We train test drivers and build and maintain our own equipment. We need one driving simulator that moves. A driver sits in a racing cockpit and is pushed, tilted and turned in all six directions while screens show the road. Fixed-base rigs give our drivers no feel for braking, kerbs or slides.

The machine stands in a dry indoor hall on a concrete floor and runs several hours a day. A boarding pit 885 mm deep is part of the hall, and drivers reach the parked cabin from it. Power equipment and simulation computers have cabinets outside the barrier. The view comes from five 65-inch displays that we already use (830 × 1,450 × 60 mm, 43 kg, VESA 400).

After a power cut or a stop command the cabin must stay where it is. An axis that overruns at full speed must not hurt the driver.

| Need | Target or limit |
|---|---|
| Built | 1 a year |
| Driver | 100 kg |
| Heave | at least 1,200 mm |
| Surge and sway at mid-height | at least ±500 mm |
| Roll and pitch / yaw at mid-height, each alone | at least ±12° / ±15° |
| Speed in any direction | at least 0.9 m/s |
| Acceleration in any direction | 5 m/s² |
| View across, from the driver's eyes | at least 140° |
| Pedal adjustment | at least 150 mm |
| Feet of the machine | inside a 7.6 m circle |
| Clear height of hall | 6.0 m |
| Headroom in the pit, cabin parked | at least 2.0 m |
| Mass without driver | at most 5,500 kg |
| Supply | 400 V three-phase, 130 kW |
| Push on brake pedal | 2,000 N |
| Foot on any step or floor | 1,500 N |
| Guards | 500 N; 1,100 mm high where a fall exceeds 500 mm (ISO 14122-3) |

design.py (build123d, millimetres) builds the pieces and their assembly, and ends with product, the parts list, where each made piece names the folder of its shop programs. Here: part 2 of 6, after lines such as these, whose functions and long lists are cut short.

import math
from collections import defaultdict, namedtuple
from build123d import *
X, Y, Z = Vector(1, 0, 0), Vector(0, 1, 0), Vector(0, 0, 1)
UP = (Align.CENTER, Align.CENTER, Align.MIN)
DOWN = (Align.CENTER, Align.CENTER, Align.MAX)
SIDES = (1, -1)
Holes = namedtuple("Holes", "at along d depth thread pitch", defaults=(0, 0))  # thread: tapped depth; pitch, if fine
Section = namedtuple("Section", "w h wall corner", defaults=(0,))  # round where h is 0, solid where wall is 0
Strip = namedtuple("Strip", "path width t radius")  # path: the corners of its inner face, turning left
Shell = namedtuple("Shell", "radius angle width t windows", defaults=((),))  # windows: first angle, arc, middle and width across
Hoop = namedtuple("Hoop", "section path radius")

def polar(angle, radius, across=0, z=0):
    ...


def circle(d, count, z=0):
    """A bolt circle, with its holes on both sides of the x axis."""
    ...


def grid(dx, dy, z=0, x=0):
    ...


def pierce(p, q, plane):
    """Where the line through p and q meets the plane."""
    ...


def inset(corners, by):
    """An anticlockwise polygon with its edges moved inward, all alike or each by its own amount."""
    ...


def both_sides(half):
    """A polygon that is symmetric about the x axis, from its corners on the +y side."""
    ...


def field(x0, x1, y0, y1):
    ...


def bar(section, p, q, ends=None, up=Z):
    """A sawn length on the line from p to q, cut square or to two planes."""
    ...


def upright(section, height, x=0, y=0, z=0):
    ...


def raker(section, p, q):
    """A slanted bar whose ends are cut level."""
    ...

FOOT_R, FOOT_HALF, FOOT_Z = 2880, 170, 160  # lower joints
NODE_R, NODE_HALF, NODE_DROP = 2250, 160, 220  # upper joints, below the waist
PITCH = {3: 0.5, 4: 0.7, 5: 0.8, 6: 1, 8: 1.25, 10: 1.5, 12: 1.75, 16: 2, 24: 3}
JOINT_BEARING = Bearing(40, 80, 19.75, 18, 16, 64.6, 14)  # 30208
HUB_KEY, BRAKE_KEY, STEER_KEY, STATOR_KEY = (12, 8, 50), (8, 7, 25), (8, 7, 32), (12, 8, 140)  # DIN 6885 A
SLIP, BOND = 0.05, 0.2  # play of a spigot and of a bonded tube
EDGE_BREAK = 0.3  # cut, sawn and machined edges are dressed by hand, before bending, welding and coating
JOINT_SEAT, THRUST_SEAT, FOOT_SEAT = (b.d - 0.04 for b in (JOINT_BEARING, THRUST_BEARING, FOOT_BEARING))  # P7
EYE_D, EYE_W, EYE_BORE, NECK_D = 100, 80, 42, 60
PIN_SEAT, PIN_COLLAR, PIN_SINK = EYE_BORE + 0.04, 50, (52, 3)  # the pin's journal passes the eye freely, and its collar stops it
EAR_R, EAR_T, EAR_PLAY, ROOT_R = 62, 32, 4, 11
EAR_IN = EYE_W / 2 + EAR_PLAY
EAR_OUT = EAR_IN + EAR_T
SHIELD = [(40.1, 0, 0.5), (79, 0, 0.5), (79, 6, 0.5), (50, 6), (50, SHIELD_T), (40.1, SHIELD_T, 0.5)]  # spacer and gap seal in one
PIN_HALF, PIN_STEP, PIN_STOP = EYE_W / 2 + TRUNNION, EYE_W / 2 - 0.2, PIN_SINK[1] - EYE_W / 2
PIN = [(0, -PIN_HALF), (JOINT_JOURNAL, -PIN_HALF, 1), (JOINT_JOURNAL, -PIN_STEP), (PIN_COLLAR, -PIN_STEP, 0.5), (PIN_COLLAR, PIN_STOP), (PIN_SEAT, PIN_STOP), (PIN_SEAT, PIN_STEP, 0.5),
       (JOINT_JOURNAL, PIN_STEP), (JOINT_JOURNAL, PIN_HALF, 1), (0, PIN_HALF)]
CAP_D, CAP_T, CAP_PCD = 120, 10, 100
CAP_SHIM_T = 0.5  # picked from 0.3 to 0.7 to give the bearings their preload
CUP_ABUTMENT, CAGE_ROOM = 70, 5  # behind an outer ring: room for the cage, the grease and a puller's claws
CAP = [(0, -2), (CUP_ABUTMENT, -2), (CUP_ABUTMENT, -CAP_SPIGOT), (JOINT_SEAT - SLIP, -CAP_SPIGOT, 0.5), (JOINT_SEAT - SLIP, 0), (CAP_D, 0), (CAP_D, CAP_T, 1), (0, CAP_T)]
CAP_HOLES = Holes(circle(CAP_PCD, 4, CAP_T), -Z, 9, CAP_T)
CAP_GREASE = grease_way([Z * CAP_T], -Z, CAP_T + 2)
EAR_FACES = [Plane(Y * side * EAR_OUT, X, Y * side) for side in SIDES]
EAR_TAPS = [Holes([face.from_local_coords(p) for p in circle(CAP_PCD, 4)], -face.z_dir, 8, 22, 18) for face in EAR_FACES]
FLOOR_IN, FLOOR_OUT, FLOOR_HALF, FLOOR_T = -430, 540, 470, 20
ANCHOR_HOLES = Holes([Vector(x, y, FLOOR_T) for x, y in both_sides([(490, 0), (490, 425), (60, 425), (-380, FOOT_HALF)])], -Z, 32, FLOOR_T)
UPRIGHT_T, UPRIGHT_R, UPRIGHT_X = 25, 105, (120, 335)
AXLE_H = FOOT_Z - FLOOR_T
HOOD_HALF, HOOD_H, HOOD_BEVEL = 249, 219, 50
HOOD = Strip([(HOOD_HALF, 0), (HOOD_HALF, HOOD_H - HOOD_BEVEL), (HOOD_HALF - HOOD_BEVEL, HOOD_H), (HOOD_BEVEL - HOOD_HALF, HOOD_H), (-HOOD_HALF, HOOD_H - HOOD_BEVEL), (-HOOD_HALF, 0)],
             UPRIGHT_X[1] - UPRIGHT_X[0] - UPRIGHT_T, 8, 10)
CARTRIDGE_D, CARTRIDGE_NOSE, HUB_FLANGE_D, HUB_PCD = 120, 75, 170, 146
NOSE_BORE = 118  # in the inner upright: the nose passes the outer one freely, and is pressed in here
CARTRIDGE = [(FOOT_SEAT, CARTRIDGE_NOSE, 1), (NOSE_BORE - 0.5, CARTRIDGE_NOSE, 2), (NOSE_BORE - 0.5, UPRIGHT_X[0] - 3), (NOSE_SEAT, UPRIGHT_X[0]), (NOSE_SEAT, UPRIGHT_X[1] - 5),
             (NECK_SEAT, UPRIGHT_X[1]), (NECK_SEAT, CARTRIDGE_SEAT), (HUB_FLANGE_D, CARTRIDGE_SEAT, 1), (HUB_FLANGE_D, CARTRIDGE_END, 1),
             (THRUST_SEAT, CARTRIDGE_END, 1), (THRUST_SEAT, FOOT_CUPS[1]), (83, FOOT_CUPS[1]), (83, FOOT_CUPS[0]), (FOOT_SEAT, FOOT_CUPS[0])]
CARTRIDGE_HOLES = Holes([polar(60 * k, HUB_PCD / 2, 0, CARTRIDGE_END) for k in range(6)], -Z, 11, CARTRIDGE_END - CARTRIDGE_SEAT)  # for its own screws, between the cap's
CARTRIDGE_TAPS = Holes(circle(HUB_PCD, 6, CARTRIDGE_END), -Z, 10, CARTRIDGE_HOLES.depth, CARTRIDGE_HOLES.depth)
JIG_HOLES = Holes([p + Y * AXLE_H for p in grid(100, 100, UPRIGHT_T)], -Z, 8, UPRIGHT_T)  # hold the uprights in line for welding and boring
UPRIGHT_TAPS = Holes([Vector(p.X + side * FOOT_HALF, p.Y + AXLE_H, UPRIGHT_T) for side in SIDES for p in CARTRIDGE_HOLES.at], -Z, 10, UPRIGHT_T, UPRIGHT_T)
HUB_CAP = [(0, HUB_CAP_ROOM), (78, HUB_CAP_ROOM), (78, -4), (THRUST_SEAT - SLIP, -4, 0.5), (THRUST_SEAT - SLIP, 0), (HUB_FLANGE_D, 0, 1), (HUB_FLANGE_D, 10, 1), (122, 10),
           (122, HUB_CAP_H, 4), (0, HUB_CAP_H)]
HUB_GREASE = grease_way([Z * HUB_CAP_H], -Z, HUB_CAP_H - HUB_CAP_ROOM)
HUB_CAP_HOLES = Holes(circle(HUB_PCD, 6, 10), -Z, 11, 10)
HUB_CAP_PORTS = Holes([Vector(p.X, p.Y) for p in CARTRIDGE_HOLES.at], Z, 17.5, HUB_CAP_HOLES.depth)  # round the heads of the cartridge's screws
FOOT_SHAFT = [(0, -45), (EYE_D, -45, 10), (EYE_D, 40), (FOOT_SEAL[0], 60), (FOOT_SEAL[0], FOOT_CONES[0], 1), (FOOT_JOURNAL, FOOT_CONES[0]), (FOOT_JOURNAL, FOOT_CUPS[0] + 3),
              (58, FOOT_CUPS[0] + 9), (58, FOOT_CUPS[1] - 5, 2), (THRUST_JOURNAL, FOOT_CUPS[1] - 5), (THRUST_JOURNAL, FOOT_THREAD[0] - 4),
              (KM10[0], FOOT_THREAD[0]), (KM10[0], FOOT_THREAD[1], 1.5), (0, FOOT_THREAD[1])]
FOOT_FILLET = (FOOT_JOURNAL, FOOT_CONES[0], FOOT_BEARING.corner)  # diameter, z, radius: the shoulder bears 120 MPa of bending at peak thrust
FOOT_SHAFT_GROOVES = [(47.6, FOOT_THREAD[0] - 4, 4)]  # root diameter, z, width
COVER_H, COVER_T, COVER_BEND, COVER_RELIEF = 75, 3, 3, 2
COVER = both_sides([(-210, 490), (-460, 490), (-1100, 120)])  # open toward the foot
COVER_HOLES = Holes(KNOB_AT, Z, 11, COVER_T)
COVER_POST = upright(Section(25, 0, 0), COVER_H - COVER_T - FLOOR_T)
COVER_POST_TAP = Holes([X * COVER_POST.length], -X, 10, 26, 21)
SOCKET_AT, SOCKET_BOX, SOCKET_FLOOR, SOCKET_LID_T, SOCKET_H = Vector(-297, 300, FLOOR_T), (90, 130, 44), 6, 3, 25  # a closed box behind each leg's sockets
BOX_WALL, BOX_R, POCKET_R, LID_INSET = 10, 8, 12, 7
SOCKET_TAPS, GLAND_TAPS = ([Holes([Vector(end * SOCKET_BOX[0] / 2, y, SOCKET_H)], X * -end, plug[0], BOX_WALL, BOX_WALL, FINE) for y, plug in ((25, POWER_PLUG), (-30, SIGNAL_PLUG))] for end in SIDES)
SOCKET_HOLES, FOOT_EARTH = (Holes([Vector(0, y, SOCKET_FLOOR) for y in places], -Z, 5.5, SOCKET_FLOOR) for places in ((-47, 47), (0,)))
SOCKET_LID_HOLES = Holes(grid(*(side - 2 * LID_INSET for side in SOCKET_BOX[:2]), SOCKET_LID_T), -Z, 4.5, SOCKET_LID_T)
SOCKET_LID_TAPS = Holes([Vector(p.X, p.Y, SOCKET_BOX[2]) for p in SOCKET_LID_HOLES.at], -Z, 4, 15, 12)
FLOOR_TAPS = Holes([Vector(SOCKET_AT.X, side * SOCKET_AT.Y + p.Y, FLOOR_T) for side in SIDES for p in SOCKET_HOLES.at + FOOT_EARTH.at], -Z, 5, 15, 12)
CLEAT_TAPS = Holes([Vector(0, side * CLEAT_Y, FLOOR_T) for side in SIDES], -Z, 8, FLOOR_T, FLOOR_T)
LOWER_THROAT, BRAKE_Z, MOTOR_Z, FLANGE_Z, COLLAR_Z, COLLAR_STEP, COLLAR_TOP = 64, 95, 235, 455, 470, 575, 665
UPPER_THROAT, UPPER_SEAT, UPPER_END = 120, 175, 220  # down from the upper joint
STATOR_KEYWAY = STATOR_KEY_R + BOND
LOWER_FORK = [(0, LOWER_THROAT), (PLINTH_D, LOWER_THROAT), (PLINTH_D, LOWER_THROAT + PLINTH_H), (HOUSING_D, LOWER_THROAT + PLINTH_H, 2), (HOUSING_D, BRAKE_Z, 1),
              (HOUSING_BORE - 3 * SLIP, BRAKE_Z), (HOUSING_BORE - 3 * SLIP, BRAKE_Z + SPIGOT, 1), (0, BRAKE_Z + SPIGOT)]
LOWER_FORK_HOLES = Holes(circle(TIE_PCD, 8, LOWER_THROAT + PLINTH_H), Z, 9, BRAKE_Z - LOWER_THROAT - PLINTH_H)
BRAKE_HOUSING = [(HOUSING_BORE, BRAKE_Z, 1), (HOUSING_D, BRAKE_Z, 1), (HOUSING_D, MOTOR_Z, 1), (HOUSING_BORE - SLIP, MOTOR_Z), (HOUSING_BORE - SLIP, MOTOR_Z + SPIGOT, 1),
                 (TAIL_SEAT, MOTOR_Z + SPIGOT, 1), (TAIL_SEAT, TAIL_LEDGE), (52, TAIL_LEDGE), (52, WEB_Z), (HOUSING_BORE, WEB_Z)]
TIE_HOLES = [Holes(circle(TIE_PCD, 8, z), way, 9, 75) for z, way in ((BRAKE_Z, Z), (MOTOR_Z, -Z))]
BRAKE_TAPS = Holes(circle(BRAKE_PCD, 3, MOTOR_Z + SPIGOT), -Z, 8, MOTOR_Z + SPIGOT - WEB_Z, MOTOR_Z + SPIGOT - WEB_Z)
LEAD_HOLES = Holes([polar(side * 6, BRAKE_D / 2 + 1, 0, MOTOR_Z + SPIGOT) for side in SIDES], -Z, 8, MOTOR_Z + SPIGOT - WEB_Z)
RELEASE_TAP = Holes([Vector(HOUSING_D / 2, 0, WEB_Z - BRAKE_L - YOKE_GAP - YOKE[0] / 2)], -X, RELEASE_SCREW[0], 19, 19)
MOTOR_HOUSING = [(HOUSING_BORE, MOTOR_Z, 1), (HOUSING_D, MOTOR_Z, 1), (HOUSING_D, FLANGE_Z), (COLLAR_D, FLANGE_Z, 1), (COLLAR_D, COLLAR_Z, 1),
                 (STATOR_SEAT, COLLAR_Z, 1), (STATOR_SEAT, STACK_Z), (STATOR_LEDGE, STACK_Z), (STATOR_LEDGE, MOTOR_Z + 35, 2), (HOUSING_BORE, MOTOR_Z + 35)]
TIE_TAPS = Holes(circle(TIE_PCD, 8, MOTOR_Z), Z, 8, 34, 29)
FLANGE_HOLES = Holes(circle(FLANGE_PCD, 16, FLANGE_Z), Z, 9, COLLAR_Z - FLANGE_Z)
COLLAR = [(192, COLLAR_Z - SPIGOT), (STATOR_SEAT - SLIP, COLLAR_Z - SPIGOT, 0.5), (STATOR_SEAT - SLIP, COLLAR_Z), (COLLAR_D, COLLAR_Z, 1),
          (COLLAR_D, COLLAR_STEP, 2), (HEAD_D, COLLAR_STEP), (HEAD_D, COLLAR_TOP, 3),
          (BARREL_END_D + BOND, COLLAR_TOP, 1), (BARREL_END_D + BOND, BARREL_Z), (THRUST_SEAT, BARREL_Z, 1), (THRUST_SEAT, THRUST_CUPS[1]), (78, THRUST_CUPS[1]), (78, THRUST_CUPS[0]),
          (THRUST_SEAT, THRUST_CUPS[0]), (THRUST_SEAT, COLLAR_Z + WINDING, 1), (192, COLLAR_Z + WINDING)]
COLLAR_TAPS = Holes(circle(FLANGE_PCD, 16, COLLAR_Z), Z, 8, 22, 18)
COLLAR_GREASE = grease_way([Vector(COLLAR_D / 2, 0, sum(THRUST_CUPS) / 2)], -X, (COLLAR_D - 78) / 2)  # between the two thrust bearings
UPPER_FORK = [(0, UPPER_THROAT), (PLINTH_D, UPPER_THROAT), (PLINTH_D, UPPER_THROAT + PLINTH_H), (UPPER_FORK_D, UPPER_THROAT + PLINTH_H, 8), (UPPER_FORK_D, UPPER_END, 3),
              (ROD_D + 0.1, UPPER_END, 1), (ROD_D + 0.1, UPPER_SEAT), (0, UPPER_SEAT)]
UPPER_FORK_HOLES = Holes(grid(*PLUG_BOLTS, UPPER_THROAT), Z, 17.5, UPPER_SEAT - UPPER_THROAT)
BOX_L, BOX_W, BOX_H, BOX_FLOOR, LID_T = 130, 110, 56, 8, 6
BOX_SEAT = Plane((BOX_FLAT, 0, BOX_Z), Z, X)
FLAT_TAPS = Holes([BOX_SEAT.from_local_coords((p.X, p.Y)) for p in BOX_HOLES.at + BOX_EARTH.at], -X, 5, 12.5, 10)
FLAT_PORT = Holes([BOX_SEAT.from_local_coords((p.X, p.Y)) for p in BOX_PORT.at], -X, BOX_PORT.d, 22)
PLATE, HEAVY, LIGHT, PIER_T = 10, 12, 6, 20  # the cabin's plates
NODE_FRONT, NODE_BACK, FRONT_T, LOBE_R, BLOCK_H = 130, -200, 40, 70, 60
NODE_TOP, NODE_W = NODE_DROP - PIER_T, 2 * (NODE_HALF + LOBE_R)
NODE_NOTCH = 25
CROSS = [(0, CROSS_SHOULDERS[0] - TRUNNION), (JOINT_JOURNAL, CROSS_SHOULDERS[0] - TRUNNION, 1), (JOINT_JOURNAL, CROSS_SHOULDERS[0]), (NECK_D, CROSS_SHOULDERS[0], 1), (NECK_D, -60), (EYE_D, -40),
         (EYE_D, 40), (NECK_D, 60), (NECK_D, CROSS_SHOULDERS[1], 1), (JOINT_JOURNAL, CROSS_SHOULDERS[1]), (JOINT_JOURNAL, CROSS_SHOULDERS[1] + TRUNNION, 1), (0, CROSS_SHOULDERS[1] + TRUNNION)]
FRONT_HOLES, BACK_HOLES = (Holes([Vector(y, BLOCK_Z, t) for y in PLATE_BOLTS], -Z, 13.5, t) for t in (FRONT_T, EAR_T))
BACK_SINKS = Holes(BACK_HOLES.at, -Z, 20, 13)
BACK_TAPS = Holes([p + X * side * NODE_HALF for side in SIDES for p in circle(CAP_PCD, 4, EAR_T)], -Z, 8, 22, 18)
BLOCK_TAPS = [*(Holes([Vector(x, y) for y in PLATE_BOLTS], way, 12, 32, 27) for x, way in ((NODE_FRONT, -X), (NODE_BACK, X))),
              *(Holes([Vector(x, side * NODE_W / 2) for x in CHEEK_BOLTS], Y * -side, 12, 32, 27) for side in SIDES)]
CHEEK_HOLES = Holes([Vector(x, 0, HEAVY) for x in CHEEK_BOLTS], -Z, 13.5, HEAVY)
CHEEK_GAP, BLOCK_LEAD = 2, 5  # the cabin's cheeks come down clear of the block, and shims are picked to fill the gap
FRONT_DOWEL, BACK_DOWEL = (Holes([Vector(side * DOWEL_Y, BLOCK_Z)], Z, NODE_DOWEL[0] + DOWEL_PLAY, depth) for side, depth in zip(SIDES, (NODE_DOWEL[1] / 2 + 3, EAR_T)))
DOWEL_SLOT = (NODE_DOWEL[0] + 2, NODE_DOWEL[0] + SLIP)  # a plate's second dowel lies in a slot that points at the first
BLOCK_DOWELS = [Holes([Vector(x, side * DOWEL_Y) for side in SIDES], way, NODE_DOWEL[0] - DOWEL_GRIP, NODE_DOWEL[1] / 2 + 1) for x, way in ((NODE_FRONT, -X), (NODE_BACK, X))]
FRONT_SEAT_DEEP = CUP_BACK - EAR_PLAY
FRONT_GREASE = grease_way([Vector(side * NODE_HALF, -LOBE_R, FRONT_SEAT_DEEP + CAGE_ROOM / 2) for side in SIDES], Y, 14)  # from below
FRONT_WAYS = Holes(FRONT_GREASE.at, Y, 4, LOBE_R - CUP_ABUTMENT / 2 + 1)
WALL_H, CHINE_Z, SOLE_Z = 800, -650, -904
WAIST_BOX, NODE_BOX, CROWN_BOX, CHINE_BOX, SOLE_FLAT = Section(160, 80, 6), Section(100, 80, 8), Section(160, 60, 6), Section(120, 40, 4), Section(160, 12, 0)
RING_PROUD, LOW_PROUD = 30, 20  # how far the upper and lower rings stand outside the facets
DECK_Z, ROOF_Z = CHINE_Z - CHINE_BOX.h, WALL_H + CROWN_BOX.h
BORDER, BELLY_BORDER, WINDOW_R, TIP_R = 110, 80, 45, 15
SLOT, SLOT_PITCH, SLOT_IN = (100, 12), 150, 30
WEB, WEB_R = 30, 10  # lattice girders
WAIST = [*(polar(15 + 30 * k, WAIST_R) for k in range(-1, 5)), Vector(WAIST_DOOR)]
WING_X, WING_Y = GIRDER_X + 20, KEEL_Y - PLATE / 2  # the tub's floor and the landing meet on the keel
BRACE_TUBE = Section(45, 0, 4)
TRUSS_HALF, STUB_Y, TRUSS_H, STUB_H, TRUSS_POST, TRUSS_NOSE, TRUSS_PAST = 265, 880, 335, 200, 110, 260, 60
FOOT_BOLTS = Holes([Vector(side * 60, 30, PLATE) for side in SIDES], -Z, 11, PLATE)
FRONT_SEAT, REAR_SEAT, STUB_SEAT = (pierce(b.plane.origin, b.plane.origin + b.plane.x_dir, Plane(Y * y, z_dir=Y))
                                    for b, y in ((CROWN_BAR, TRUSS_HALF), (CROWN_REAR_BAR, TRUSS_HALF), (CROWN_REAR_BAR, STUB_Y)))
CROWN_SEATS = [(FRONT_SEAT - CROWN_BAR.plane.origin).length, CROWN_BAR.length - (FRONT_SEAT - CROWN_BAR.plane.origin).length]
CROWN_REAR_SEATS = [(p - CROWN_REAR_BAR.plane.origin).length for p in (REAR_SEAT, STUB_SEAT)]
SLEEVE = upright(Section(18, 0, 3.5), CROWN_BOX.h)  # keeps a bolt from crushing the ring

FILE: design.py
CROWN_HOLES, CROWN_REAR_HOLES = (Holes([Vector(x + p.X, p.Y, CROWN_BOX.h / 2) for x in seats for p in FOOT_BOLTS.at], -Z, SLEEVE.section.w + 0.5, CROWN_BOX.h)
                                 for seats in (CROWN_SEATS, CROWN_REAR_SEATS))
SIN60, TRUSS_FACE = math.sin(math.radians(60)), TRUSS_HALF + PLATE / 2
TRUSSES = {  # length, height, height of the end post
    "Main": ((FRONT_SEAT.X - REAR_SEAT.X) / 2 + TRUSS_PAST, TRUSS_H, TRUSS_POST),
    "Long": (FRONT_SEAT.X + TRUSS_PAST - (TRUSS_FACE - (TRUSS_FACE - PLATE) / 2) / SIN60, TRUSS_H, TRUSS_POST),
    "Short": (FRONT_SEAT.X + TRUSS_PAST - 1.5 * TRUSS_FACE / SIN60, TRUSS_H, TRUSS_POST),
    "Stub": (TRUSS_PAST - STUB_SEAT.X - (TRUSS_FACE + (STUB_Y + PLATE / 2) / 2) / SIN60, STUB_H, 40)}
TRUSS_TAB, TRUSS_SLOT, TAB_Z = (15, 10), (19, 10.5), 12  # the skew trusses are located for welding by tab and slot
TRUSS_SLOTS = {"Main": [TRUSS_HALF / (2 * SIN60) - FRONT_SEAT.X - TRUSS_PAST, 2 * SIN60 * TRUSS_HALF + REAR_SEAT.X - TRUSS_PAST],
               "Short": [(STUB_Y + TRUSS_HALF / 2) / SIN60 - FRONT_SEAT.X - TRUSS_PAST]}
CHORDS = {name: Strip([(0, 0), (0, post), (-TRUSS_NOSE, h), (60 * (name != "Main") - length, h)][name == "Stub":], 70, 8, 12) for name, (length, h, post) in TRUSSES.items()}
SPLICE, SPLICE_X, SPLICE_T = (85, 290), -475, 8  # a bolted doubler on each main truss
SPLICE_HOLES = Holes([Vector(SPLICE_X + side * 25, TRUSS_H / 2 + 110 * k, SPLICE_T) for side in SIDES for k in (-1, 0, 1)], -Z, 9, SPLICE_T)
SPLICE_TAPS = Holes([Vector(p.X, p.Y, PLATE) for p in SPLICE_HOLES.at], -Z, 8, PLATE, PLATE)
ROOF_TIE = bar(BRACE_TUBE, *((-TRUSS_NOSE, side * (PLATE / 2 - TRUSS_HALF), TRUSS_H - 45) for side in SIDES))
ROOF_RAIL = bar(Section(50, 40, 4), *((-TRUSS_NOSE - 40, side * (-TRUSS_HALF - 30), TRUSS_H + 28) for side in SIDES))
SHELF = (450, 2 * TRUSS_HALF - PLATE)
HUB_SHELF_R = WAIST[1].X + RING_PROUD - WAIST_BOX.w - SHELF[0] / 2
SHELF_GUSSET, SHELF_GUSSET_Y = (430, 65, 15), 240  # length, depth at the node beam and at the tip: two carry the shelf behind the left pier
SHELF_HOLES = Holes(grid(280, 380), Z, 6.6, LIGHT)
SHELF_EARTH = Holes([Vector(-203, 215, LIGHT)], -Z, 5, LIGHT, LIGHT)
RACK = (350, 440, 132)  # 19-inch cases, 3 U
RACK_ANGLES = {"Amplifier": 180, "Sensor computer": 120, "Video unit": -120}
RACK_TAPS = Holes(SHELF_HOLES.at, Z, 6, 15, 12)
SPEAKER, SPEAKER_Y = (200, 180, 300), 65
SPEAKER_TAPS = Holes([Vector(p.X, p.Y) for p in FOOT_BOLTS.at], -Z, 10, 28, 24)

# Displays and cockpit
DISPLAY, DISPLAY_R, DISPLAY_Z = (830, 1450, 60), 1200, 70  # 65 inch, upright
DISPLAY_ANGLES = [40 * k for k in range(-2, 3)]
VESA_HOLES = Holes(grid(400, 400, HEAVY), -Z, 9, HEAVY)  # VESA 400
VESA_TAPS = Holes([p - Z * HEAVY for p in VESA_HOLES.at], -Z, 8, 20, 17)
MOUNT_R, POST_BOX, STAY_BOX = DISPLAY_R + DISPLAY[2], Section(80, 80, 5), Section(80, 40, 6)
DISPLAY_POST = upright(POST_BOX, ROOF_Z - SOLE_Z, MOUNT_R + HEAVY + POST_BOX.h / 2, 0, SOLE_Z)
POST_WINDOW = (POST_BOX.h + 1, POST_BOX.w + 1)  # where it passes the floor
DISPLAY_STAY = bar(STAY_BOX, *((r, 0, ROOF_Z + STAY_BOX.h / 2) for r in (MOUNT_R + HEAVY, 1920)))
CANOPY_T, CANOPY_EDGE, CANOPY_BOLTS = 3, TRUSS_HALF + 40, (1300, 1430, 1560)  # the displays' ceiling, between the trusses
CANOPY_MIDDLE = [(180, 40 - TRUSS_HALF), (1600, 40 - TRUSS_HALF), (1600, TRUSS_HALF - 40), (180, TRUSS_HALF - 40)]
CANOPY_SIDE = [(180, CANOPY_EDGE), (1740, CANOPY_EDGE), (1590, 918), (918, 1590), (360, 1740), (-330, 1740), (-600, 1640)]
BRACKET_X, BRACKET_REACH = {"Middle": (300, 720), "Side": (300, 720, 1140, 1545)}, 55  # its edges are screwed to brackets on the trusses
CANOPY_BRACKET = bar(Section(30, 20, 0), *((x, 0, -10) for x in (0, BRACKET_REACH + 20)))
BRACKET_TAP = Holes([Vector(BRACKET_REACH, 0, CANOPY_BRACKET.section.h / 2)], -Z, 5, CANOPY_BRACKET.section.h, CANOPY_BRACKET.section.h)
BRACKET_Y = {"Middle": TRUSS_FACE - PLATE - BRACKET_REACH, "Side": TRUSS_FACE + BRACKET_REACH}
CANOPY_HOLES = {name: Holes([*(polar(a, r, 0, CANOPY_T) for a in angles for r in CANOPY_BOLTS),
                             *(polar(a, x, side * BRACKET_Y[name], CANOPY_T) for a, side in zip(edges, SIDES) for x in BRACKET_X[name])], -Z, 5.5, CANOPY_T)
                for name, angles, edges in (("Middle", [0], (0, 0)), ("Side", DISPLAY_ANGLES[3:], (0, 120)))}
RIB_BOX, RIB_RING = Section(30, 40, 3), 1520  # a chain of ribs from truss to truss lifts a side canopy's first mode to 30 Hz
RIB_Z = CANOPY_T + RIB_BOX.h / 2
CANOPY_RIB = bar(RIB_BOX, *((r, 30, RIB_Z) for r in (620, 1580)))
RIB_MITRES = [Plane(Y * (CANOPY_EDGE + 10), z_dir=Y), *(Plane((0, 0, 0), z_dir=polar(a, 0, 1)) for a in DISPLAY_ANGLES[3:])]
END_RIB, CROSS_RIB = (bar(RIB_BOX, *(polar(a + 20, RIB_RING, y, RIB_Z) for y in (0, 1)), RIB_MITRES[k:k + 2]) for k, a in enumerate(DISPLAY_ANGLES[2:4]))
STAY_TAPS = Holes([Vector(r - DISPLAY_STAY.plane.origin.X, 0, STAY_BOX.h / 2) for r in CANOPY_BOLTS], -Z, 5, STAY_BOX.wall, STAY_BOX.wall)
TUB_REAR, TUB_FRONT, DASH_X, TUB_WIDE, TUB_NARROW = -650, 1170, 300, 330, 190
TUB_Z, NOSE_H, DASH_H, SILL_H, SHOULDER_H, HOOP_H = DECK_Z + LIGHT, 450, 570, 470, 620, 920
TUB_TAPER = math.atan2(TUB_WIDE - TUB_NARROW, TUB_FRONT - TUB_REAR)
TUB_FLOOR = both_sides([*((x, TUB_NARROW + 20 + (TUB_FRONT - x) * math.tan(TUB_TAPER)) for x in (TUB_FRONT, WING_X + 200)), (WING_X, WING_Y), (-WING_X, WING_Y)])
NOSE_SLOPE = math.atan2(DASH_H - NOSE_H, TUB_FRONT - DASH_X)
SEAT_BACK, RECLINE = 630, 35  # the back ends at the shoulders
SEAT = Strip([tuple(Vector(-150, 4) + polar(90 + RECLINE, SEAT_BACK))[:2], (-150, 4), (100, 4), (386, 169)], 420, 4, 6)
PAD_T, PAD_W, PAD_GAP, RIB_Y = 25, 340, 20, 135
REST_X, REST_Z, REST_HALF, REST_WING, HEAD_PAD = -570, 740, 160, 200, (180, 230)
HEAD_REST = Strip([(REST_WING, REST_HALF), (0, REST_HALF), (0, -REST_HALF), (REST_WING, -REST_HALF)], 220, LIGHT, 8)
STRAP_T, STRAP_W, BUCKLE_X, LAP_ANCHOR, SHOULDER_ANCHOR, FITTING_T = 3, 75, 440, (545, 190), (88, 570), 6
AIR_H, AIR_SPIGOT = 200, Section(54, 0, 2)
HOSE_SPIGOT = bar(AIR_SPIGOT, *((TUB_REAR - x, 0, AIR_H) for x in (40, 0)))
SEAT_FACES = [Plane((p[0], 0, p[1]), run := Vector(q[0] - p[0], 0, q[1] - p[1]), run.cross(Y)) for p, q in zip(SEAT.path, SEAT.path[1:])]
LAP_HOLES, SEAT_HOLES = (Holes([SEAT_FACES[0].from_local_coords((x, y, z)) for x, y in both_sides([LAP_ANCHOR])], -SEAT_FACES[0].z_dir, 11, depth)
                         for z, depth in ((PAD_T + STRAP_T, PAD_T + STRAP_T), (0, SEAT.t)))
SHOULDER_HOLES = Holes([Vector(TUB_REAR + PLATE + FITTING_T, side * SHOULDER_ANCHOR[0], SHOULDER_ANCHOR[1]) for side in SIDES], -X, 11, FITTING_T)
BEAM_FLAT = Section(50, 20, 0)  # under the seat's back: it leads the lap belt's pull into the ribs
HARNESS_BEAM = bar(BEAM_FLAT, *(SEAT_FACES[0].from_local_coords((LAP_ANCHOR[0], side * SEAT.width / 2, -SEAT.t - BEAM_FLAT.h / 2)) for side in SIDES), up=SEAT_FACES[0].z_dir)
BEAM_TAPS = Holes([Vector(SEAT.width / 2 + side * LAP_ANCHOR[1], 0, BEAM_FLAT.h / 2) for side in SIDES], -Z, 10, BEAM_FLAT.h, BEAM_FLAT.h)
WHEEL_H, COLUMN_L, STEER_SHAFT_D = 490, 110, 24
KNEE_ROOM, KNEE_CORNER, DASH_LEG = 410, 60, 35  # the opening under the dash
STEER_DRIVE, STEER_DRIVE_AT = (200, 160, 70), Vector(100, 420)
DRIVE_HOLES = Holes(grid(STEER_DRIVE[0] + 20, STEER_DRIVE[1] - 40, 2), -Z, 5.5, 2)
DRIVE_TAPS = Holes([STEER_DRIVE_AT + Vector(p.X, p.Y, LIGHT) for p in DRIVE_HOLES.at], -Z, 5, LIGHT, LIGHT)
STEER_HOLES = Holes(circle(145, 4), Z, 9, PLATE)
DASH_HOLES = STEER_HOLES._replace(at=[p + X * WHEEL_H for p in STEER_HOLES.at])
STEER_TAPS = Holes(STEER_HOLES.at, Z, 8, 22, 18)
COLUMN_SEAT = COLUMN_L - 40
COLUMN = [(32, 0, 0.5), (64, 0, 1), (64, 20, 1), (48, 20), (48, COLUMN_L, 1), (STEER_SHAFT_D, COLUMN_L, 0.5), (STEER_SHAFT_D, COLUMN_SEAT), (32, COLUMN_SEAT)]
COLUMN_TAPS = [Holes(circle(48, 6), Z, 6, 16, 13), Holes([Vector(0, 24, COLUMN_L - 20)], -Y, 8, 14, 14)]
STEER_KEY_Z = -40  # from the motor's flange
WHEEL, WHEEL_T = (170, 280), 20
WHEEL_SLEEVE = upright(Section(12, 0, 2.5), WHEEL_T, z=-WHEEL_T)  # the screws clamp steel sleeves to the column, and the sleeves drive the wheel
WHEEL_HOLES = Holes(COLUMN_TAPS[0].at, -Z, WHEEL_SLEEVE.section.w + BOND, WHEEL_T)
WHEEL_PILOT, WHEEL_PLATE = (COLUMN[0][0] - 2 * BOND, 5), (COLUMN[1][0], 4)  # diameter, height
WHEEL_PLATE_HOLES = Holes([p + Z * WHEEL_PLATE[1] for p in WHEEL_HOLES.at], -Z, 6.6, WHEEL_PLATE[1])
SHIFTER, SHIFTER_Y = (30, 24, 22), 52
SHIFTER_TAPS = Holes([X * side * 9 for side in SIDES], Z, 4, 15, 12)
SHIFTER_HOLES = Holes([p + Vector(0, side * SHIFTER_Y, -WHEEL_T) for side in SIDES for p in SHIFTER_TAPS.at], Z, 4.5, WHEEL_T)
PEDAL_X, PEDAL_Y, PEDAL_PIVOT, PEDAL_SWING = 840, 70, 40, 12
PEDAL_PITCH, PEDAL_STEPS = 34, 3  # the pedals bolt on in seven places, 775 to 975 from the hip (SAE J1517)
PEDAL_FEET, PEDAL_REACH = (-60, 110), PEDAL_PITCH * PEDAL_STEPS
PEDAL_HOLES = Holes([Vector(x, 0, 10) for x in PEDAL_FEET], -Z, 9, 10)
PEDAL_TAPS = Holes([Vector(x, side * PEDAL_Y, HEAVY) for side in SIDES for x in range(PEDAL_FEET[0] - PEDAL_REACH, PEDAL_FEET[1] + PEDAL_REACH + 1, PEDAL_PITCH)], -Z, 8, HEAVY, HEAVY)
BLOWER_AT, BLOWER_D, BLOWER_H = Vector(-1500, -440, -810), 150, 200
BLOWER_OUTLET, BLOWER_BOX = (100, 25), (45, 70, 70)  # the spigot of a 100 duct; the fan's terminal box
HOSE_D, CUFF_L, CLIP_W, REDUCER_H, REDUCER_WALL = 60, 35, 12, 120, 3
REDUCER_CONE = [(BLOWER_OUTLET[0] + 2 * BOND, 0), (BLOWER_OUTLET[0] + 2 * BOND, BLOWER_OUTLET[1] + 3), (AIR_SPIGOT.w - 2 * REDUCER_WALL, REDUCER_H - CUFF_L), (AIR_SPIGOT.w - 2 * REDUCER_WALL, REDUCER_H)]
REDUCER = [*((d + 2 * REDUCER_WALL, z) for d, z in REDUCER_CONE), *reversed(REDUCER_CONE)]
BLOWER_HOLES = Holes([Vector(95, -83, side * 50) for side in SIDES], -Y, 6.6, 7)
BLOWER_TAPS = Holes([Vector(p.X, p.Z, PLATE) for p in BLOWER_HOLES.at], -Z, 6, PLATE, PLATE)

# ---------------------------------------------------------------- Sizes: umbilical (x runs from the cabin's axis through the left node)
GUIDE_AT, GUIDE_IN, GUIDE_OUT = Vector(2500, 0, -140), 150, 340
BUNDLE_D = 20
GUIDE_TRAY = Shell(226, 90, 180, 4)
LASHING_BAR = bar(Section(20, 0, 0), *(GUIDE_AT + Vector(-40, side * GUIDE_TRAY.width / 2, 241) for side in SIDES))
ARM_TIP, ARM_FRONT, ARM_KNEE, ARM_HEEL = Vector(2765, -460), 2490, -245, -500  # holds the bundle off the legs
ARM_BAR = Section(40, 40, 0)
ARM_POST = upright(ARM_BAR, -PIER_T - ARM_HEEL, ARM_FRONT - ARM_BAR.h / 2, 0, ARM_HEEL)  # welded all round, and 30 before the node's front plate, which can so come off
BUNDLE_TIE = (3305, -1045)
ARM_HOLE = Holes([ARM_TIP], Z, 14, HEAVY)
SADDLE_AT, SADDLE_IN, SADDLE_OUT, SADDLE_FROM, SADDLE_ARC = Vector(4570, 0, 1290), 240, 375, -125, 150
SADDLE_TRAY = Shell(250, 100, 290, 4, [(first, 20, 90 * k, 30) for first, k in ((40, 0), (55, -1), (55, 1), (70, 0))])
SADDLE_HOLES = Holes([polar(SADDLE_ARC * k / 4, 350, 0, LIGHT) for k in (1, 2, 3)], -Z, 9, LIGHT)
SADDLE_EAR, EAR_FROM, EAR_TO = 415, -13, 25  # each end of a cheek is widened for a row of rope holes
SADDLE_SPACER = bar(Section(20, 0, 0), (0, 0, 0), (SADDLE_TRAY.width, 0, 0))
SPACER_TAPS = [Holes([X * x], way, 8, 22, 18) for x, way in ((0, X), (SADDLE_TRAY.width, -X))]
FLOOR_EYES = [(4775, 900), (3620, 1000), (5300, -130), (4750, -1140), (3640, -1330)]
MAST_AT, MAST_H, MAST_W, MAST_BOX = Vector(5990, -100), 3480, 600, Section(80, 180, 4, 8)
MAST_BASE, MAST_PANEL_H, SHEET = (380, 640, FLOOR_T), 2720, 3
MAST_ANCHORS = Holes(grid(280, 400, FLOOR_T), -Z, ANCHOR_HOLES.d, FLOOR_T)
MAST_EARTH = Holes([Vector(130, 0, FLOOR_T)], -Z, 5, 13, 10)
MAST_GAP = MAST_W - 2 * MAST_BOX.w
MAST_POST = upright(MAST_BOX, MAST_H - MAST_BASE[2] - SHEET, z=MAST_BASE[2])
PANEL_SCREWS = range(60, MAST_PANEL_H, 520)
PANEL_HOLES = Holes([Vector(side * (MAST_W - MAST_BOX.w) / 2, h, SHEET) for side in SIDES for h in PANEL_SCREWS], -Z, 6.6, SHEET)
PANEL_TAPS = [Holes([Vector(h, 0, side * MAST_BOX.h / 2) for h in PANEL_SCREWS], Z * -side, 6, MAST_BOX.wall, MAST_BOX.wall) for side in SIDES]
MAST_BEAM = bar(Section(20, 80, 0), *((-70, -side * MAST_GAP / 2, MAST_H - 55) for side in SIDES))
MAST_BEAM_TAPS = Holes([Vector(MAST_GAP / 2 + 150 * k, 10) for k in (-1, 0, 1)], -Y, 12, 20, 20)
MAST_EYES = [MAST_BEAM.plane.from_local_coords(p) for p in MAST_BEAM_TAPS.at]
EYE_BOLT = (26.5, 21, 5.4)  # DIN 580 M12: height and radius of the ring, radius of its section
SWING_AT, SWING = MAST_AT + MAST_EYES[1] - X * EYE_BOLT[0], 45  # the saddle swings about the mast's eyes
ROPE_SPRING, HOOK_SHANK = (27, 5, 26, 5.5), 12  # mean diameter, wire, coils, pitch under the saddle's weight
ROPE_D, ROPE_EYE, ROPE_L, ROPE_INSET = 8, 29, 2202, 12  # the rope; mean diameter of its two hitches, and their distance; from a cheek to the lower hitch
DRUM_AT, DRUM_D, DRUM_CHEEK_D = Vector(70, 0, 2990), 300, 440
DRUM = bar(Section(DRUM_D, 0, 4), *(DRUM_AT + Y * side * (LIGHT - MAST_GAP / 2) for side in SIDES))
DRUM_BAR_AT, DRUM_BAR_D = (X * 204).rotate(Axis.Y, -148), 16
DRUM_BAR = bar(Section(DRUM_BAR_D, 0, 0), *(DRUM_AT + DRUM_BAR_AT + Y * side * (MAST_W / 2 + 30) for side in SIDES))  # keeps the bundle on the drum
DRUM_BAR_HOLE = Holes([X * DRUM_BAR_AT.length], Z, DRUM_BAR_D + 2 * BOND, LIGHT)

# ---------------------------------------------------------------- Sizes: access deck (from the post with the stop button; y runs inward)
# It stands in a pit, whose concrete belongs to the room; a stair leads down to it. z counts from the room's floor
DECK_AT, DECK_TURN, DECK_T = (-545, -3440), 3.5, 5
RISE, GOING, RISERS = 176, 260, 5  # the stair falls as its hand rails do
PIT = RISE * RISERS  # leaves 2200 under the parked belly
HALL_Z = PIT + DECK_T  # the product's zero is the pit's floor; feet and mast stand on the room's floor, this far above it
DECK_W, RAIL_H, KNEE_H, TOE_Z, TOE_H = 1015, 890, 480, 25, 100
RAIL_TUBE, KNEE_TUBE = Section(33.7, 0, 3.2), Section(21.3, 0, 2.6)
RAILS = {"Left": ((0, 0), (0, 2040)), "Right": ((DECK_W, 0), (DECK_W, 2240)), "Corner": ((-25, 2110), (-235, 2455)), "End": ((-235, 2505), (565, 2900))}
RAIL_SPANS = {name: math.dist(*ends) for name, ends in RAILS.items()}
RAIL_HOOPS = {name: Hoop(RAIL_TUBE, [(0, -PIT), (0, RAIL_H), (span, RAIL_H), (span, -PIT)], 70) for name, span in RAIL_SPANS.items()}
PIT_SIDES = {"Entry": (RAILS["Left"][0], RAILS["Right"][0]), "Right": RAILS["Right"], "Ladder": (RAILS["Right"][1], RAILS["End"][1]), **{name: RAILS[name][::-1] for name in ("End", "Corner", "Left")}}
PIT_LINES = [(Vector(p), Vector(q)) for p, q in PIT_SIDES.values()]  # through the posts
PIT_CORNERS = [pierce(*PIT_LINES[k - 1], Plane(p, z_dir=Z.cross(q - p))) for k, (p, q) in enumerate(PIT_LINES)]
DECK = inset(PIT_CORNERS, -RAIL_TUBE.w / 2 - DECK_T)
RIM_FLAT = Section(DECK_T, 100, 0)  # edges the pit, and holds the posts at floor level
RIM_CORNERS = [Vector(*p, -RIM_FLAT.h / 2) for p in inset(DECK, DECK_T / 2)]
RIM_MITRES = [Plane(p, z_dir=Z.cross(p - q)) for p, q in zip(RIM_CORNERS, PIT_CORNERS)]
RIMS = {name: bar(RIM_FLAT, RIM_CORNERS[k], RIM_CORNERS[k + 1], [RIM_MITRES[k], RIM_MITRES[k + 1]]) for k, name in enumerate(PIT_SIDES, -len(PIT_SIDES))}
RIM_ANCHORS = {name: Holes([Vector(x, DECK_T / 2, -25) for x in (0.3 * rim.length, 0.7 * rim.length)], -Y, 11, DECK_T) for name, rim in RIMS.items()}
STAIR_L = GOING * (RISERS - 1)
DECK_WINDOW = field(70, DECK_W - 70, 60, STAIR_L - 80)  # under the stair
DECK_ANCHORS = Holes([Vector(x, y, DECK_T) for x, y in ((55, 1120), (55, 2060), (DECK_W - 55, 1120), (DECK_W - 55, 2100), (-150, 2460), (300, 2700))], -Z, 11, DECK_T)
TREAD_LAP, TREAD_EDGE, STRINGER_T = 10, 50, 5
TREAD = Strip([(GOING + TREAD_LAP - SHEET, -TREAD_EDGE), (GOING + TREAD_LAP - SHEET, -SHEET), (SHEET, -SHEET), (SHEET, -TREAD_EDGE)], DECK_W - RAIL_TUBE.w - 2 * STRINGER_T, SHEET, SHEET)
STRINGER = [(0, -RISE / 2), (GOING / 2 + 30, -RISE / 2), (STAIR_L + 30, RISE - PIT), (STAIR_L + 30, -PIT), (STAIR_L - GOING / 2, -PIT), (0, -1.5 * RISE)]
RAIL_BAYS = {"Left": 2, "Right": 2, "Corner": 1, "End": 1}
POST_VENTS = Holes([Vector(p) + (Vector(q) - Vector(p)) * k / RAIL_BAYS[name] for name, (p, q) in RAILS.items() for k in range(RAIL_BAYS[name] + 1)],
                   Z, 25, DECK_T)  # mark the posts' places, and vent them for welding
COPE, NOTCH_D = 13, 34  # from a notched tube's sawn end to the axis of the tube that it meets; the notching cutter
KNEE_RAILS = {name: bar(KNEE_TUBE, (COPE, 0, KNEE_H), (span / RAIL_BAYS[name] - COPE, 0, KNEE_H)) for name, span in RAIL_SPANS.items()}
RAIL_POST = upright(RAIL_TUBE, PIT + RAIL_H - COPE, z=-PIT)
RAIL_STAY = bar(Section(10, 30, 0), (-20, 0, 0), (1310, 0, 0))
STAY_H, STAY_BOSS = 855, (12, 90, 12)  # the stays are the stair's hand rails; the boss on their upper end: bore, diameter, thickness
DECK_LADDER, LADDER_W, LADDER_H, LADDER_LEAN, STILE_BOX = (735, 2475), 570, 1120, 280, Section(70, 30, 3, 6)
LADDER_TOP, LADDER_TOP_T = (90, LADDER_W + STILE_BOX.h), 8
STILE = raker(STILE_BOX, *((z * LADDER_LEAN / LADDER_H, 0, z) for z in (-PIT, LADDER_H - LADDER_TOP_T)))
LADDER_PIN, LADDER_PIN_Z = bar(Section(16, 0, 0), (0, 0, 0), (40, 0, 0)), LADDER_H - 50
RUNG = bar(RAIL_TUBE, *((0, side * (STILE_BOX.h - LADDER_W) / 2, 0) for side in SIDES))
RUNG_PITCH = 250
GRAB_RAIL = Hoop(Section(26.9, 0, 2.6), [(160, 0), (160, 150), (1100, 150), (1100, 0)], 60)
MAT, MAT_AT = (800, 1000, 11), Vector(DECK_W / 2, 1560, -PIT)  # nobody reaches the ladder without treading on it
STOP_BOX, STOP_H = (80, 80, 60), 820
STOP_HOLES = Holes([Vector(-28, 27), Vector(-8, -27)], Z, 4.5, SHEET)  # a key reaches one above and one below the rail's stay
STOP_TAPS = Holes(STOP_HOLES.at, Z, 4, 14, 11)
DASH_STOP = Vector(500, -200)  # the driver's own stop button, on the dash
DASH_STOP_HOLES = Holes([DASH_STOP + Vector(p.X, -p.Y) for p in STOP_HOLES.at], Z, STOP_HOLES.d, PLATE)


# ---------------------------------------------------------------- Sketches and features that pieces share
def chamfered(profile):
    """The (radius, z) corners of a half section, with its chamfers cut."""
    points, corners = [Vector(d / 2, z) for d, z, *_ in profile], []
    for k, (p, corner) in enumerate(zip(points, profile)):
        neighbours = (points[k - 1], points[(k + 1) % len(points)])
        corners += [p + (q - p).normalized() * corner[2] for q in neighbours] if len(corner) > 2 else [p]
    return [(p.X, p.Y) for p in corners]


def outline(corners, radius=0, plane=Plane.XY):
    """A polygon with rounded corners."""
    area = sum(p[0] * q[1] - p[1] * q[0] for p, q in zip(corners, [*corners[1:], corners[0]]))
    with BuildSketch(plane) as sketch:
        Polygon(*(corners if area > 0 else corners[::-1]), align=None)
        if radius:
            fillet(sketch.vertices(), radius)
    return sketch.sketch


def half_section(profile):
    return outline(chamfered(profile), plane=Plane.XZ)


def drill(*patterns):
    """Drills and taps the piece in work."""
    for holes in patterns:
        core = holes.d - (holes.pitch or PITCH[holes.d]) if holes.thread else holes.d
        steps = [(holes.d, holes.thread), (core, holes.thread)] if holes.thread else []
        corners = dict.fromkeys([(0, 0), (holes.d, 0), *steps, (core, holes.depth), (0, holes.depth + 0.3 * core)])
        bit = Solid.revolve(Face(Wire.make_polygon([(d / 2, 0, z) for d, z in corners])), 360, Axis.Z)
        add([Plane(p, z_dir=holes.along).location * bit for p in holes.at], mode=Mode.SUBTRACT)


def turned(profile, *holes, grooves=(), fillets=()):
    with BuildPart() as piece:
        revolve(half_section(profile), Axis.Z)
        for d, z, radius in fillets:
            fillet(piece.edges().filter_by(GeomType.CIRCLE).sort_by_distance((d / 2, 0, z))[0], radius)
        for root, z, width in grooves:
            revolve(half_section([(root, z), (root + 20, z), (root + 20, z + width), (root, z + width)]), Axis.Z, mode=Mode.SUBTRACT)
        drill(*holes)
    return piece.part


def ring(bore, d, height):
    return turned([(bore, 0), (d, 0), (d, height), (bore, height)])


def sawn(cut, *holes):
    """A length of stock along x."""
    w, h, wall, corner = cut.section
    with BuildPart() as piece:
        with BuildSketch(Plane.YZ.offset(-w)):
            for less, mode in [(0, Mode.ADD), (wall, Mode.SUBTRACT)][:2 if wall else 1]:
                if h:
                    add(outline(oblong(w - 2 * less, h - 2 * less), max(corner - less, 0)), mode=mode)
                else:
                    Circle(w / 2 - less, mode=mode)
        extrude(amount=cut.length + 2 * w)
        for x, mitre, keep in zip((0, cut.length), cut.mitres, (Keep.TOP, Keep.BOTTOM)):
            split(bisect_by=Plane(X * x, z_dir=polar(-mitre, 1)), keep=keep)
        drill(*holes)
    return piece.part


def break_edges(piece, across=Axis.Z, seam=False):
    """Chamfers the cut edges on both sides of the piece in work. An outline that is a weld seam all round stays as cut."""
    first, *_, last = piece.faces().sort_by(across)
    wires = [wire for face in (first, last) for wire in (face.inner_wires() if seam else face.wires())]
    chamfer([edge for wire in wires for edge in wire.edges()], EDGE_BREAK)


def plate(corners, t, *holes, radius=0, windows=(), window_r=WINDOW_R, dressed=True, seam=False):
    with BuildPart() as piece:
        with BuildSketch():
            add(outline(corners, radius))
            for window in windows:
                add(outline(window, window_r), mode=Mode.SUBTRACT)
        extrude(amount=t)
        if dressed:
            break_edges(piece, seam=seam)
        drill(*holes)
    return piece.part


def oblong(length, width, x=0, y=0):
    return [(x + i * length / 2, y + j * width / 2) for i, j in ((-1, -1), (1, -1), (1, 1), (-1, 1))]

def lattice(corners, bays):
    """The triangular windows of a Warren girder that fills a four-sided field (anticlockwise, from its lower left corner)."""
    a, b, c, d = (Vector(p) for p in inset(corners, WEB / 2 + 5))
    low = [a + (b - a) * (k / bays) for k in range(bays + 1)]
    high = [d, *(d + (c - d) * ((k + 0.5) / bays) for k in range(bays)), c]
    triangles = [(low[k], low[k + 1], high[k + 1]) for k in range(bays)] + [(low[k], high[k + 1], high[k]) for k in range(bays + 1)]
    return [inset(triangle, WEB / 2) for triangle in triangles]


def slotted(panel, window, edges=(0, 1, 2), window_r=WINDOW_R, slot=SLOT, pitch=SLOT_PITCH, fewest=3, seam=True):
    """A facet with a window, and a row of slots along its edges."""
    corners = [Vector(p) for p in panel.outline]
    with BuildPart() as piece:
        with BuildSketch():
            add(outline(panel.outline, TIP_R))
            add(outline(window, window_r), mode=Mode.SUBTRACT)
            for k in edges:
                p, q = corners[k], corners[(k + 1) % len(corners)]
                way = (q - p).normalized()
                with Locations(Plane((p + q) / 2 + Z.cross(way) * SLOT_IN, way).location):
                    with GridLocations(pitch, 0, 4 if (q - p).length > 900 else fewest, 1):
                        SlotOverall(*slot, mode=Mode.SUBTRACT)
        extrude(amount=PLATE)
        break_edges(piece, seam=seam)
    return piece.part


def folded(strip):
    """A strip bent across its width, which lies along y."""
    outer = inset(strip.path, [-strip.t] * (len(strip.path) - 1) + [0])
    for end, p, q in ((0, *strip.path[:2]), (-1, *strip.path[-2:])):
        outer[end] = tuple(Vector(strip.path[end]) - Z.cross(Vector(q) - Vector(p)).normalized() * strip.t)[:2]
    with BuildPart() as piece:
        with BuildSketch(Plane.XZ) as sketch:
            with BuildLine():
                FilletPolyline(*strip.path, radius=strip.radius)
                FilletPolyline(*outer, radius=strip.radius + strip.t)
                Line(strip.path[0], outer[0])
                Line(strip.path[-1], outer[-1])
            make_face()
            chamfer([sketch.vertices().sort_by_distance(p)[0] for side in (strip.path, outer) for p in (side[0], side[-1])], EDGE_BREAK)
        extrude(amount=strip.width / 2, both=True)
        break_edges(piece, Axis.Y)
    return piece.part


def rolled(shell):
    with BuildPart() as piece:
        revolve(outline(oblong(shell.t, shell.width, shell.radius + shell.t / 2), plane=Plane.XZ), Axis.Z, shell.angle)
        for first, arc, middle, width in shell.windows:
            revolve(outline(oblong(3 * shell.t, width, shell.radius, middle), plane=Plane.XZ.rotated((0, 0, first))), Axis.Z, arc, mode=Mode.SUBTRACT)
        chamfer(piece.faces().filter_by(GeomType.CYLINDER).edges(), EDGE_BREAK)
    return piece.part


def bent(hoop):
    with BuildPart() as piece:
        with BuildLine() as path:
            FilletPolyline(*hoop.path, radius=hoop.radius)
        with BuildSketch(Plane(hoop.path[0], z_dir=Y)):
            Circle(hoop.section.w / 2)
            Circle(hoop.section.w / 2 - hoop.section.wall, mode=Mode.SUBTRACT)
        sweep(path=path.wire())
    return piece.part


def milled_box(length, width, height, floor, *holes):
    with BuildPart() as piece:
        extrude(outline(oblong(length, width), BOX_R), height)
        with BuildSketch(Plane.XY.offset(floor)):
            RectangleRounded(length - 2 * BOX_WALL, width - 2 * BOX_WALL, POCKET_R)
        extrude(amount=height, mode=Mode.SUBTRACT)
        drill(*holes)
    return piece.part


# ---------------------------------------------------------------- Pieces: foot
def make_floor_plate():
    return plate(field(FLOOR_IN, FLOOR_OUT, -FLOOR_HALF, FLOOR_HALF), FLOOR_T, ANCHOR_HOLES, CLEAT_TAPS, FLOOR_TAPS, radius=8)


def lobed(half, radius, foot, dip):
    """A plate with two round lobes about (+-half, 0), from y = -foot up; the saddle between them lies at y = dip."""
    with BuildSketch() as sketch:
        add(outline(field(-half - radius, half + radius, -foot, 0)))
        add(outline(field(-half, half, 0, dip)))
        with GridLocations(2 * half, 0, 2, 1):
            Circle(radius)
        fillet(sketch.vertices().filter_by_position(Axis.Y, dip - 1, dip + 1), 30)
    return sketch.sketch


def foot_upright(bore, *holes):
    with BuildPart() as piece:
        with BuildSketch():
            with Locations((0, AXLE_H)):
                add(lobed(FOOT_HALF, UPRIGHT_R, AXLE_H, HOOD_H + HOOD.t - AXLE_H))
                with GridLocations(2 * FOOT_HALF, 0, 2, 1):
                    Circle(bore / 2, mode=Mode.SUBTRACT)
        extrude(amount=UPRIGHT_T)
        break_edges(piece)
        drill(JIG_HOLES, *holes)
    return piece.part


def make_inner_upright():
    return foot_upright(NOSE_BORE)


def make_outer_upright():
    return foot_upright(CARTRIDGE_D, UPRIGHT_TAPS)


def make_foot_hood():
    return folded(HOOD)


def make_socket_box():
    return milled_box(*SOCKET_BOX, SOCKET_FLOOR, *SOCKET_TAPS, *GLAND_TAPS, SOCKET_HOLES, FOOT_EARTH, SOCKET_LID_TAPS)


def make_socket_lid():
    return plate(oblong(*SOCKET_BOX[:2]), SOCKET_LID_T, SOCKET_LID_HOLES, radius=BOX_R)


def make_cover_post():
    return sawn(COVER_POST, COVER_POST_TAP)


def make_duct_cover():
    """A tray, drawn upside down, with a flange on every edge but the last."""
    reach = COVER_BEND + COVER_T
    with BuildPart() as piece:
        extrude(outline(COVER), COVER_T)
        chamfer(piece.edges().filter_by(Axis.Y).group_by(Axis.X)[-1], EDGE_BREAK)
        for p, q in zip(COVER, COVER[1:]):
            edge = Vector(p) - Vector(q)
            with BuildSketch(Plane(q, Z.cross(edge), edge).offset(COVER_RELIEF)) as flange:
                Polygon((-1, 0), (reach, 0), (reach, COVER_H), (COVER_BEND, COVER_H), (COVER_BEND, COVER_T), (-1, COVER_T), align=None)
                fillet(flange.vertices().sort_by_distance((reach, 0))[0], reach)
                fillet(flange.vertices().sort_by_distance((COVER_BEND, COVER_T))[0], COVER_BEND)
                chamfer(flange.vertices().group_by(Axis.Y)[-1], EDGE_BREAK)
            extrude(amount=edge.length - 2 * COVER_RELIEF)
        chamfer(piece.edges().filter_by(Axis.Z).filter_by_position(Axis.Z, reach, COVER_H), EDGE_BREAK)
        drill(COVER_HOLES)
    return piece.part


def make_cartridge():
    return turned(CARTRIDGE, CARTRIDGE_HOLES, CARTRIDGE_TAPS)


def make_hub_cap():
    return turned(HUB_CAP, HUB_CAP_HOLES, HUB_CAP_PORTS, HUB_GREASE)


# ---------------------------------------------------------------- Pieces: end joints
def eyed(profile, **features):
    """A shaft with two flats on its eye, bored across for the joint pin."""
    with BuildPart() as piece:
        add(turned(profile, **features))
        with Locations(*(Plane(Y * side * EYE_W / 2, X, Y * side) for side in SIDES)):
            Box(EYE_D, 2 * EYE_D, EYE_D, align=UP, mode=Mode.SUBTRACT)
        Cylinder(EYE_BORE / 2, EYE_D, rotation=(90, 0, 0), mode=Mode.SUBTRACT)
        with Locations(sink := Plane(Y * -PIN_STOP, X, Y)):
            Cylinder(PIN_SINK[0] / 2, PIN_SINK[1], align=UP, mode=Mode.SUBTRACT)
        lead_in(EYE_BORE, sink, Plane(Y * -EYE_W / 2, X, -Y))
    return piece.part


def lead_in(d, *mouths):
    """Chamfers the mouths of a bore in the piece in work."""
    add([mouth.location * Pos(0, 0, -1) * Solid.make_cone(d / 2, d / 2 + 1, 1) for mouth in mouths], mode=Mode.SUBTRACT)


def make_foot_shaft():
    return eyed(FOOT_SHAFT, grooves=FOOT_SHAFT_GROOVES, fillets=[FOOT_FILLET])


def make_cross():
    return eyed(CROSS)


def make_joint_pin():
    return turned(PIN)


def make_bearing_shield():
    return turned(SHIELD)


def make_bearing_cap():
    return turned(CAP, CAP_HOLES, CAP_GREASE)


def make_cap_shim():
    with BuildPart() as piece:
        add(ring(JOINT_BEARING.d + 1, CAP_D, CAP_SHIM_T))
        drill(CAP_HOLES)
    return piece.part


def fork(profile, throat, holes):
    with BuildPart() as piece:
        with BuildSketch(Plane.XZ.offset(EAR_IN), Plane.XZ.offset(-EAR_OUT)):
            Circle(EAR_R)
            Rectangle(2 * EAR_R, throat, align=(Align.CENTER, Align.MIN))
            Circle(JOINT_SEAT / 2, mode=Mode.SUBTRACT)
        extrude(amount=EAR_T)
        revolve(half_section(profile), Axis.Z)
        fillet(piece.edges().filter_by(Axis.X).filter_by_position(Axis.Y, -EAR_IN - 1, EAR_IN + 1), ROOT_R)
        lead_in(JOINT_SEAT, *EAR_FACES)
        drill(holes, *EAR_TAPS)
    return piece.part


def make_lower_fork():
    return fork(LOWER_FORK, LOWER_THROAT, LOWER_FORK_HOLES)


def make_upper_fork():
    return fork(UPPER_FORK, UPPER_THROAT, UPPER_FORK_HOLES)


def slot_place(dowel):
    """Opposite a node plate's round dowel hole."""
    return Vector(-dowel.at[0].X, dowel.at[0].Y)


def node_plate(t, seat, dowel, *holes):
    mouths = [Plane((side * NODE_HALF, 0, t if seat == t else 0), X, Z if seat == t else -Z) for side in SIDES]
    with BuildPart() as piece:
        with BuildSketch():
            add(lobed(NODE_HALF, LOBE_R, NODE_TOP, LOBE_R - NODE_NOTCH), rotation=180)
        extrude(amount=t)
        with GridLocations(2 * NODE_HALF, 0, 2, 1):
            Cylinder(JOINT_SEAT / 2, seat, align=UP, mode=Mode.SUBTRACT)
        lead_in(JOINT_SEAT, *mouths)
        with BuildSketch():
            with Locations(slot_place(dowel)):
                SlotOverall(*DOWEL_SLOT)
        extrude(amount=dowel.depth, mode=Mode.SUBTRACT)
        drill(dowel, *holes)
    return piece.part


def make_node_front():
    with BuildPart() as piece:
        add(node_plate(FRONT_T, FRONT_SEAT_DEEP, FRONT_DOWEL, FRONT_HOLES, FRONT_GREASE, FRONT_WAYS))
        with GridLocations(2 * NODE_HALF, 0, 2, 1):
            Cylinder(CUP_ABUTMENT / 2, FRONT_SEAT_DEEP + CAGE_ROOM, align=UP, mode=Mode.SUBTRACT)
    return piece.part


def make_node_back():
    with BuildPart() as piece:
        add(node_plate(EAR_T, EAR_T, BACK_DOWEL, BACK_HOLES, BACK_TAPS))
        with Locations(*BACK_SINKS.at):
            Cylinder(BACK_SINKS.d / 2, BACK_SINKS.depth, align=DOWN, mode=Mode.SUBTRACT)
    return piece.part


def make_node_block():
    with BuildPart() as piece:
        extrude(outline(field(NODE_BACK, NODE_FRONT, -NODE_W / 2, NODE_W / 2)), BLOCK_H / 2, both=True)
        chamfer(piece.edges().filter_by(Axis.X).group_by(Axis.Z)[-1], BLOCK_LEAD)
        drill(*BLOCK_TAPS, *BLOCK_DOWELS)
    return piece.part


def make_node_shim():
    return plate(field(NODE_BACK, NODE_FRONT, -BLOCK_H / 2, BLOCK_H / 2 - BLOCK_LEAD), CHEEK_GAP, CHEEK_HOLES, radius=3)


# ---------------------------------------------------------------- Pieces: leg
def make_brake_housing():
    return turned(BRAKE_HOUSING, *TIE_HOLES, BRAKE_TAPS, LEAD_HOLES, RELEASE_TAP)


def make_motor_housing():
    with BuildPart() as piece:
        revolve(half_section(MOTOR_HOUSING), Axis.Z)
        with Locations(BOX_SEAT):
            Box(BOX_L + 4, BOX_W, BOX_H, align=UP, mode=Mode.SUBTRACT)
        Box(STATOR_KEYWAY, STATOR_KEY[0], COLLAR_Z, align=(Align.MAX, Align.CENTER, Align.MIN), mode=Mode.SUBTRACT)
        drill(TIE_TAPS, FLANGE_HOLES, FLAT_TAPS, FLAT_PORT)
    return piece.part


def make_thrust_collar():
    return turned(COLLAR, COLLAR_TAPS, COLLAR_GREASE)
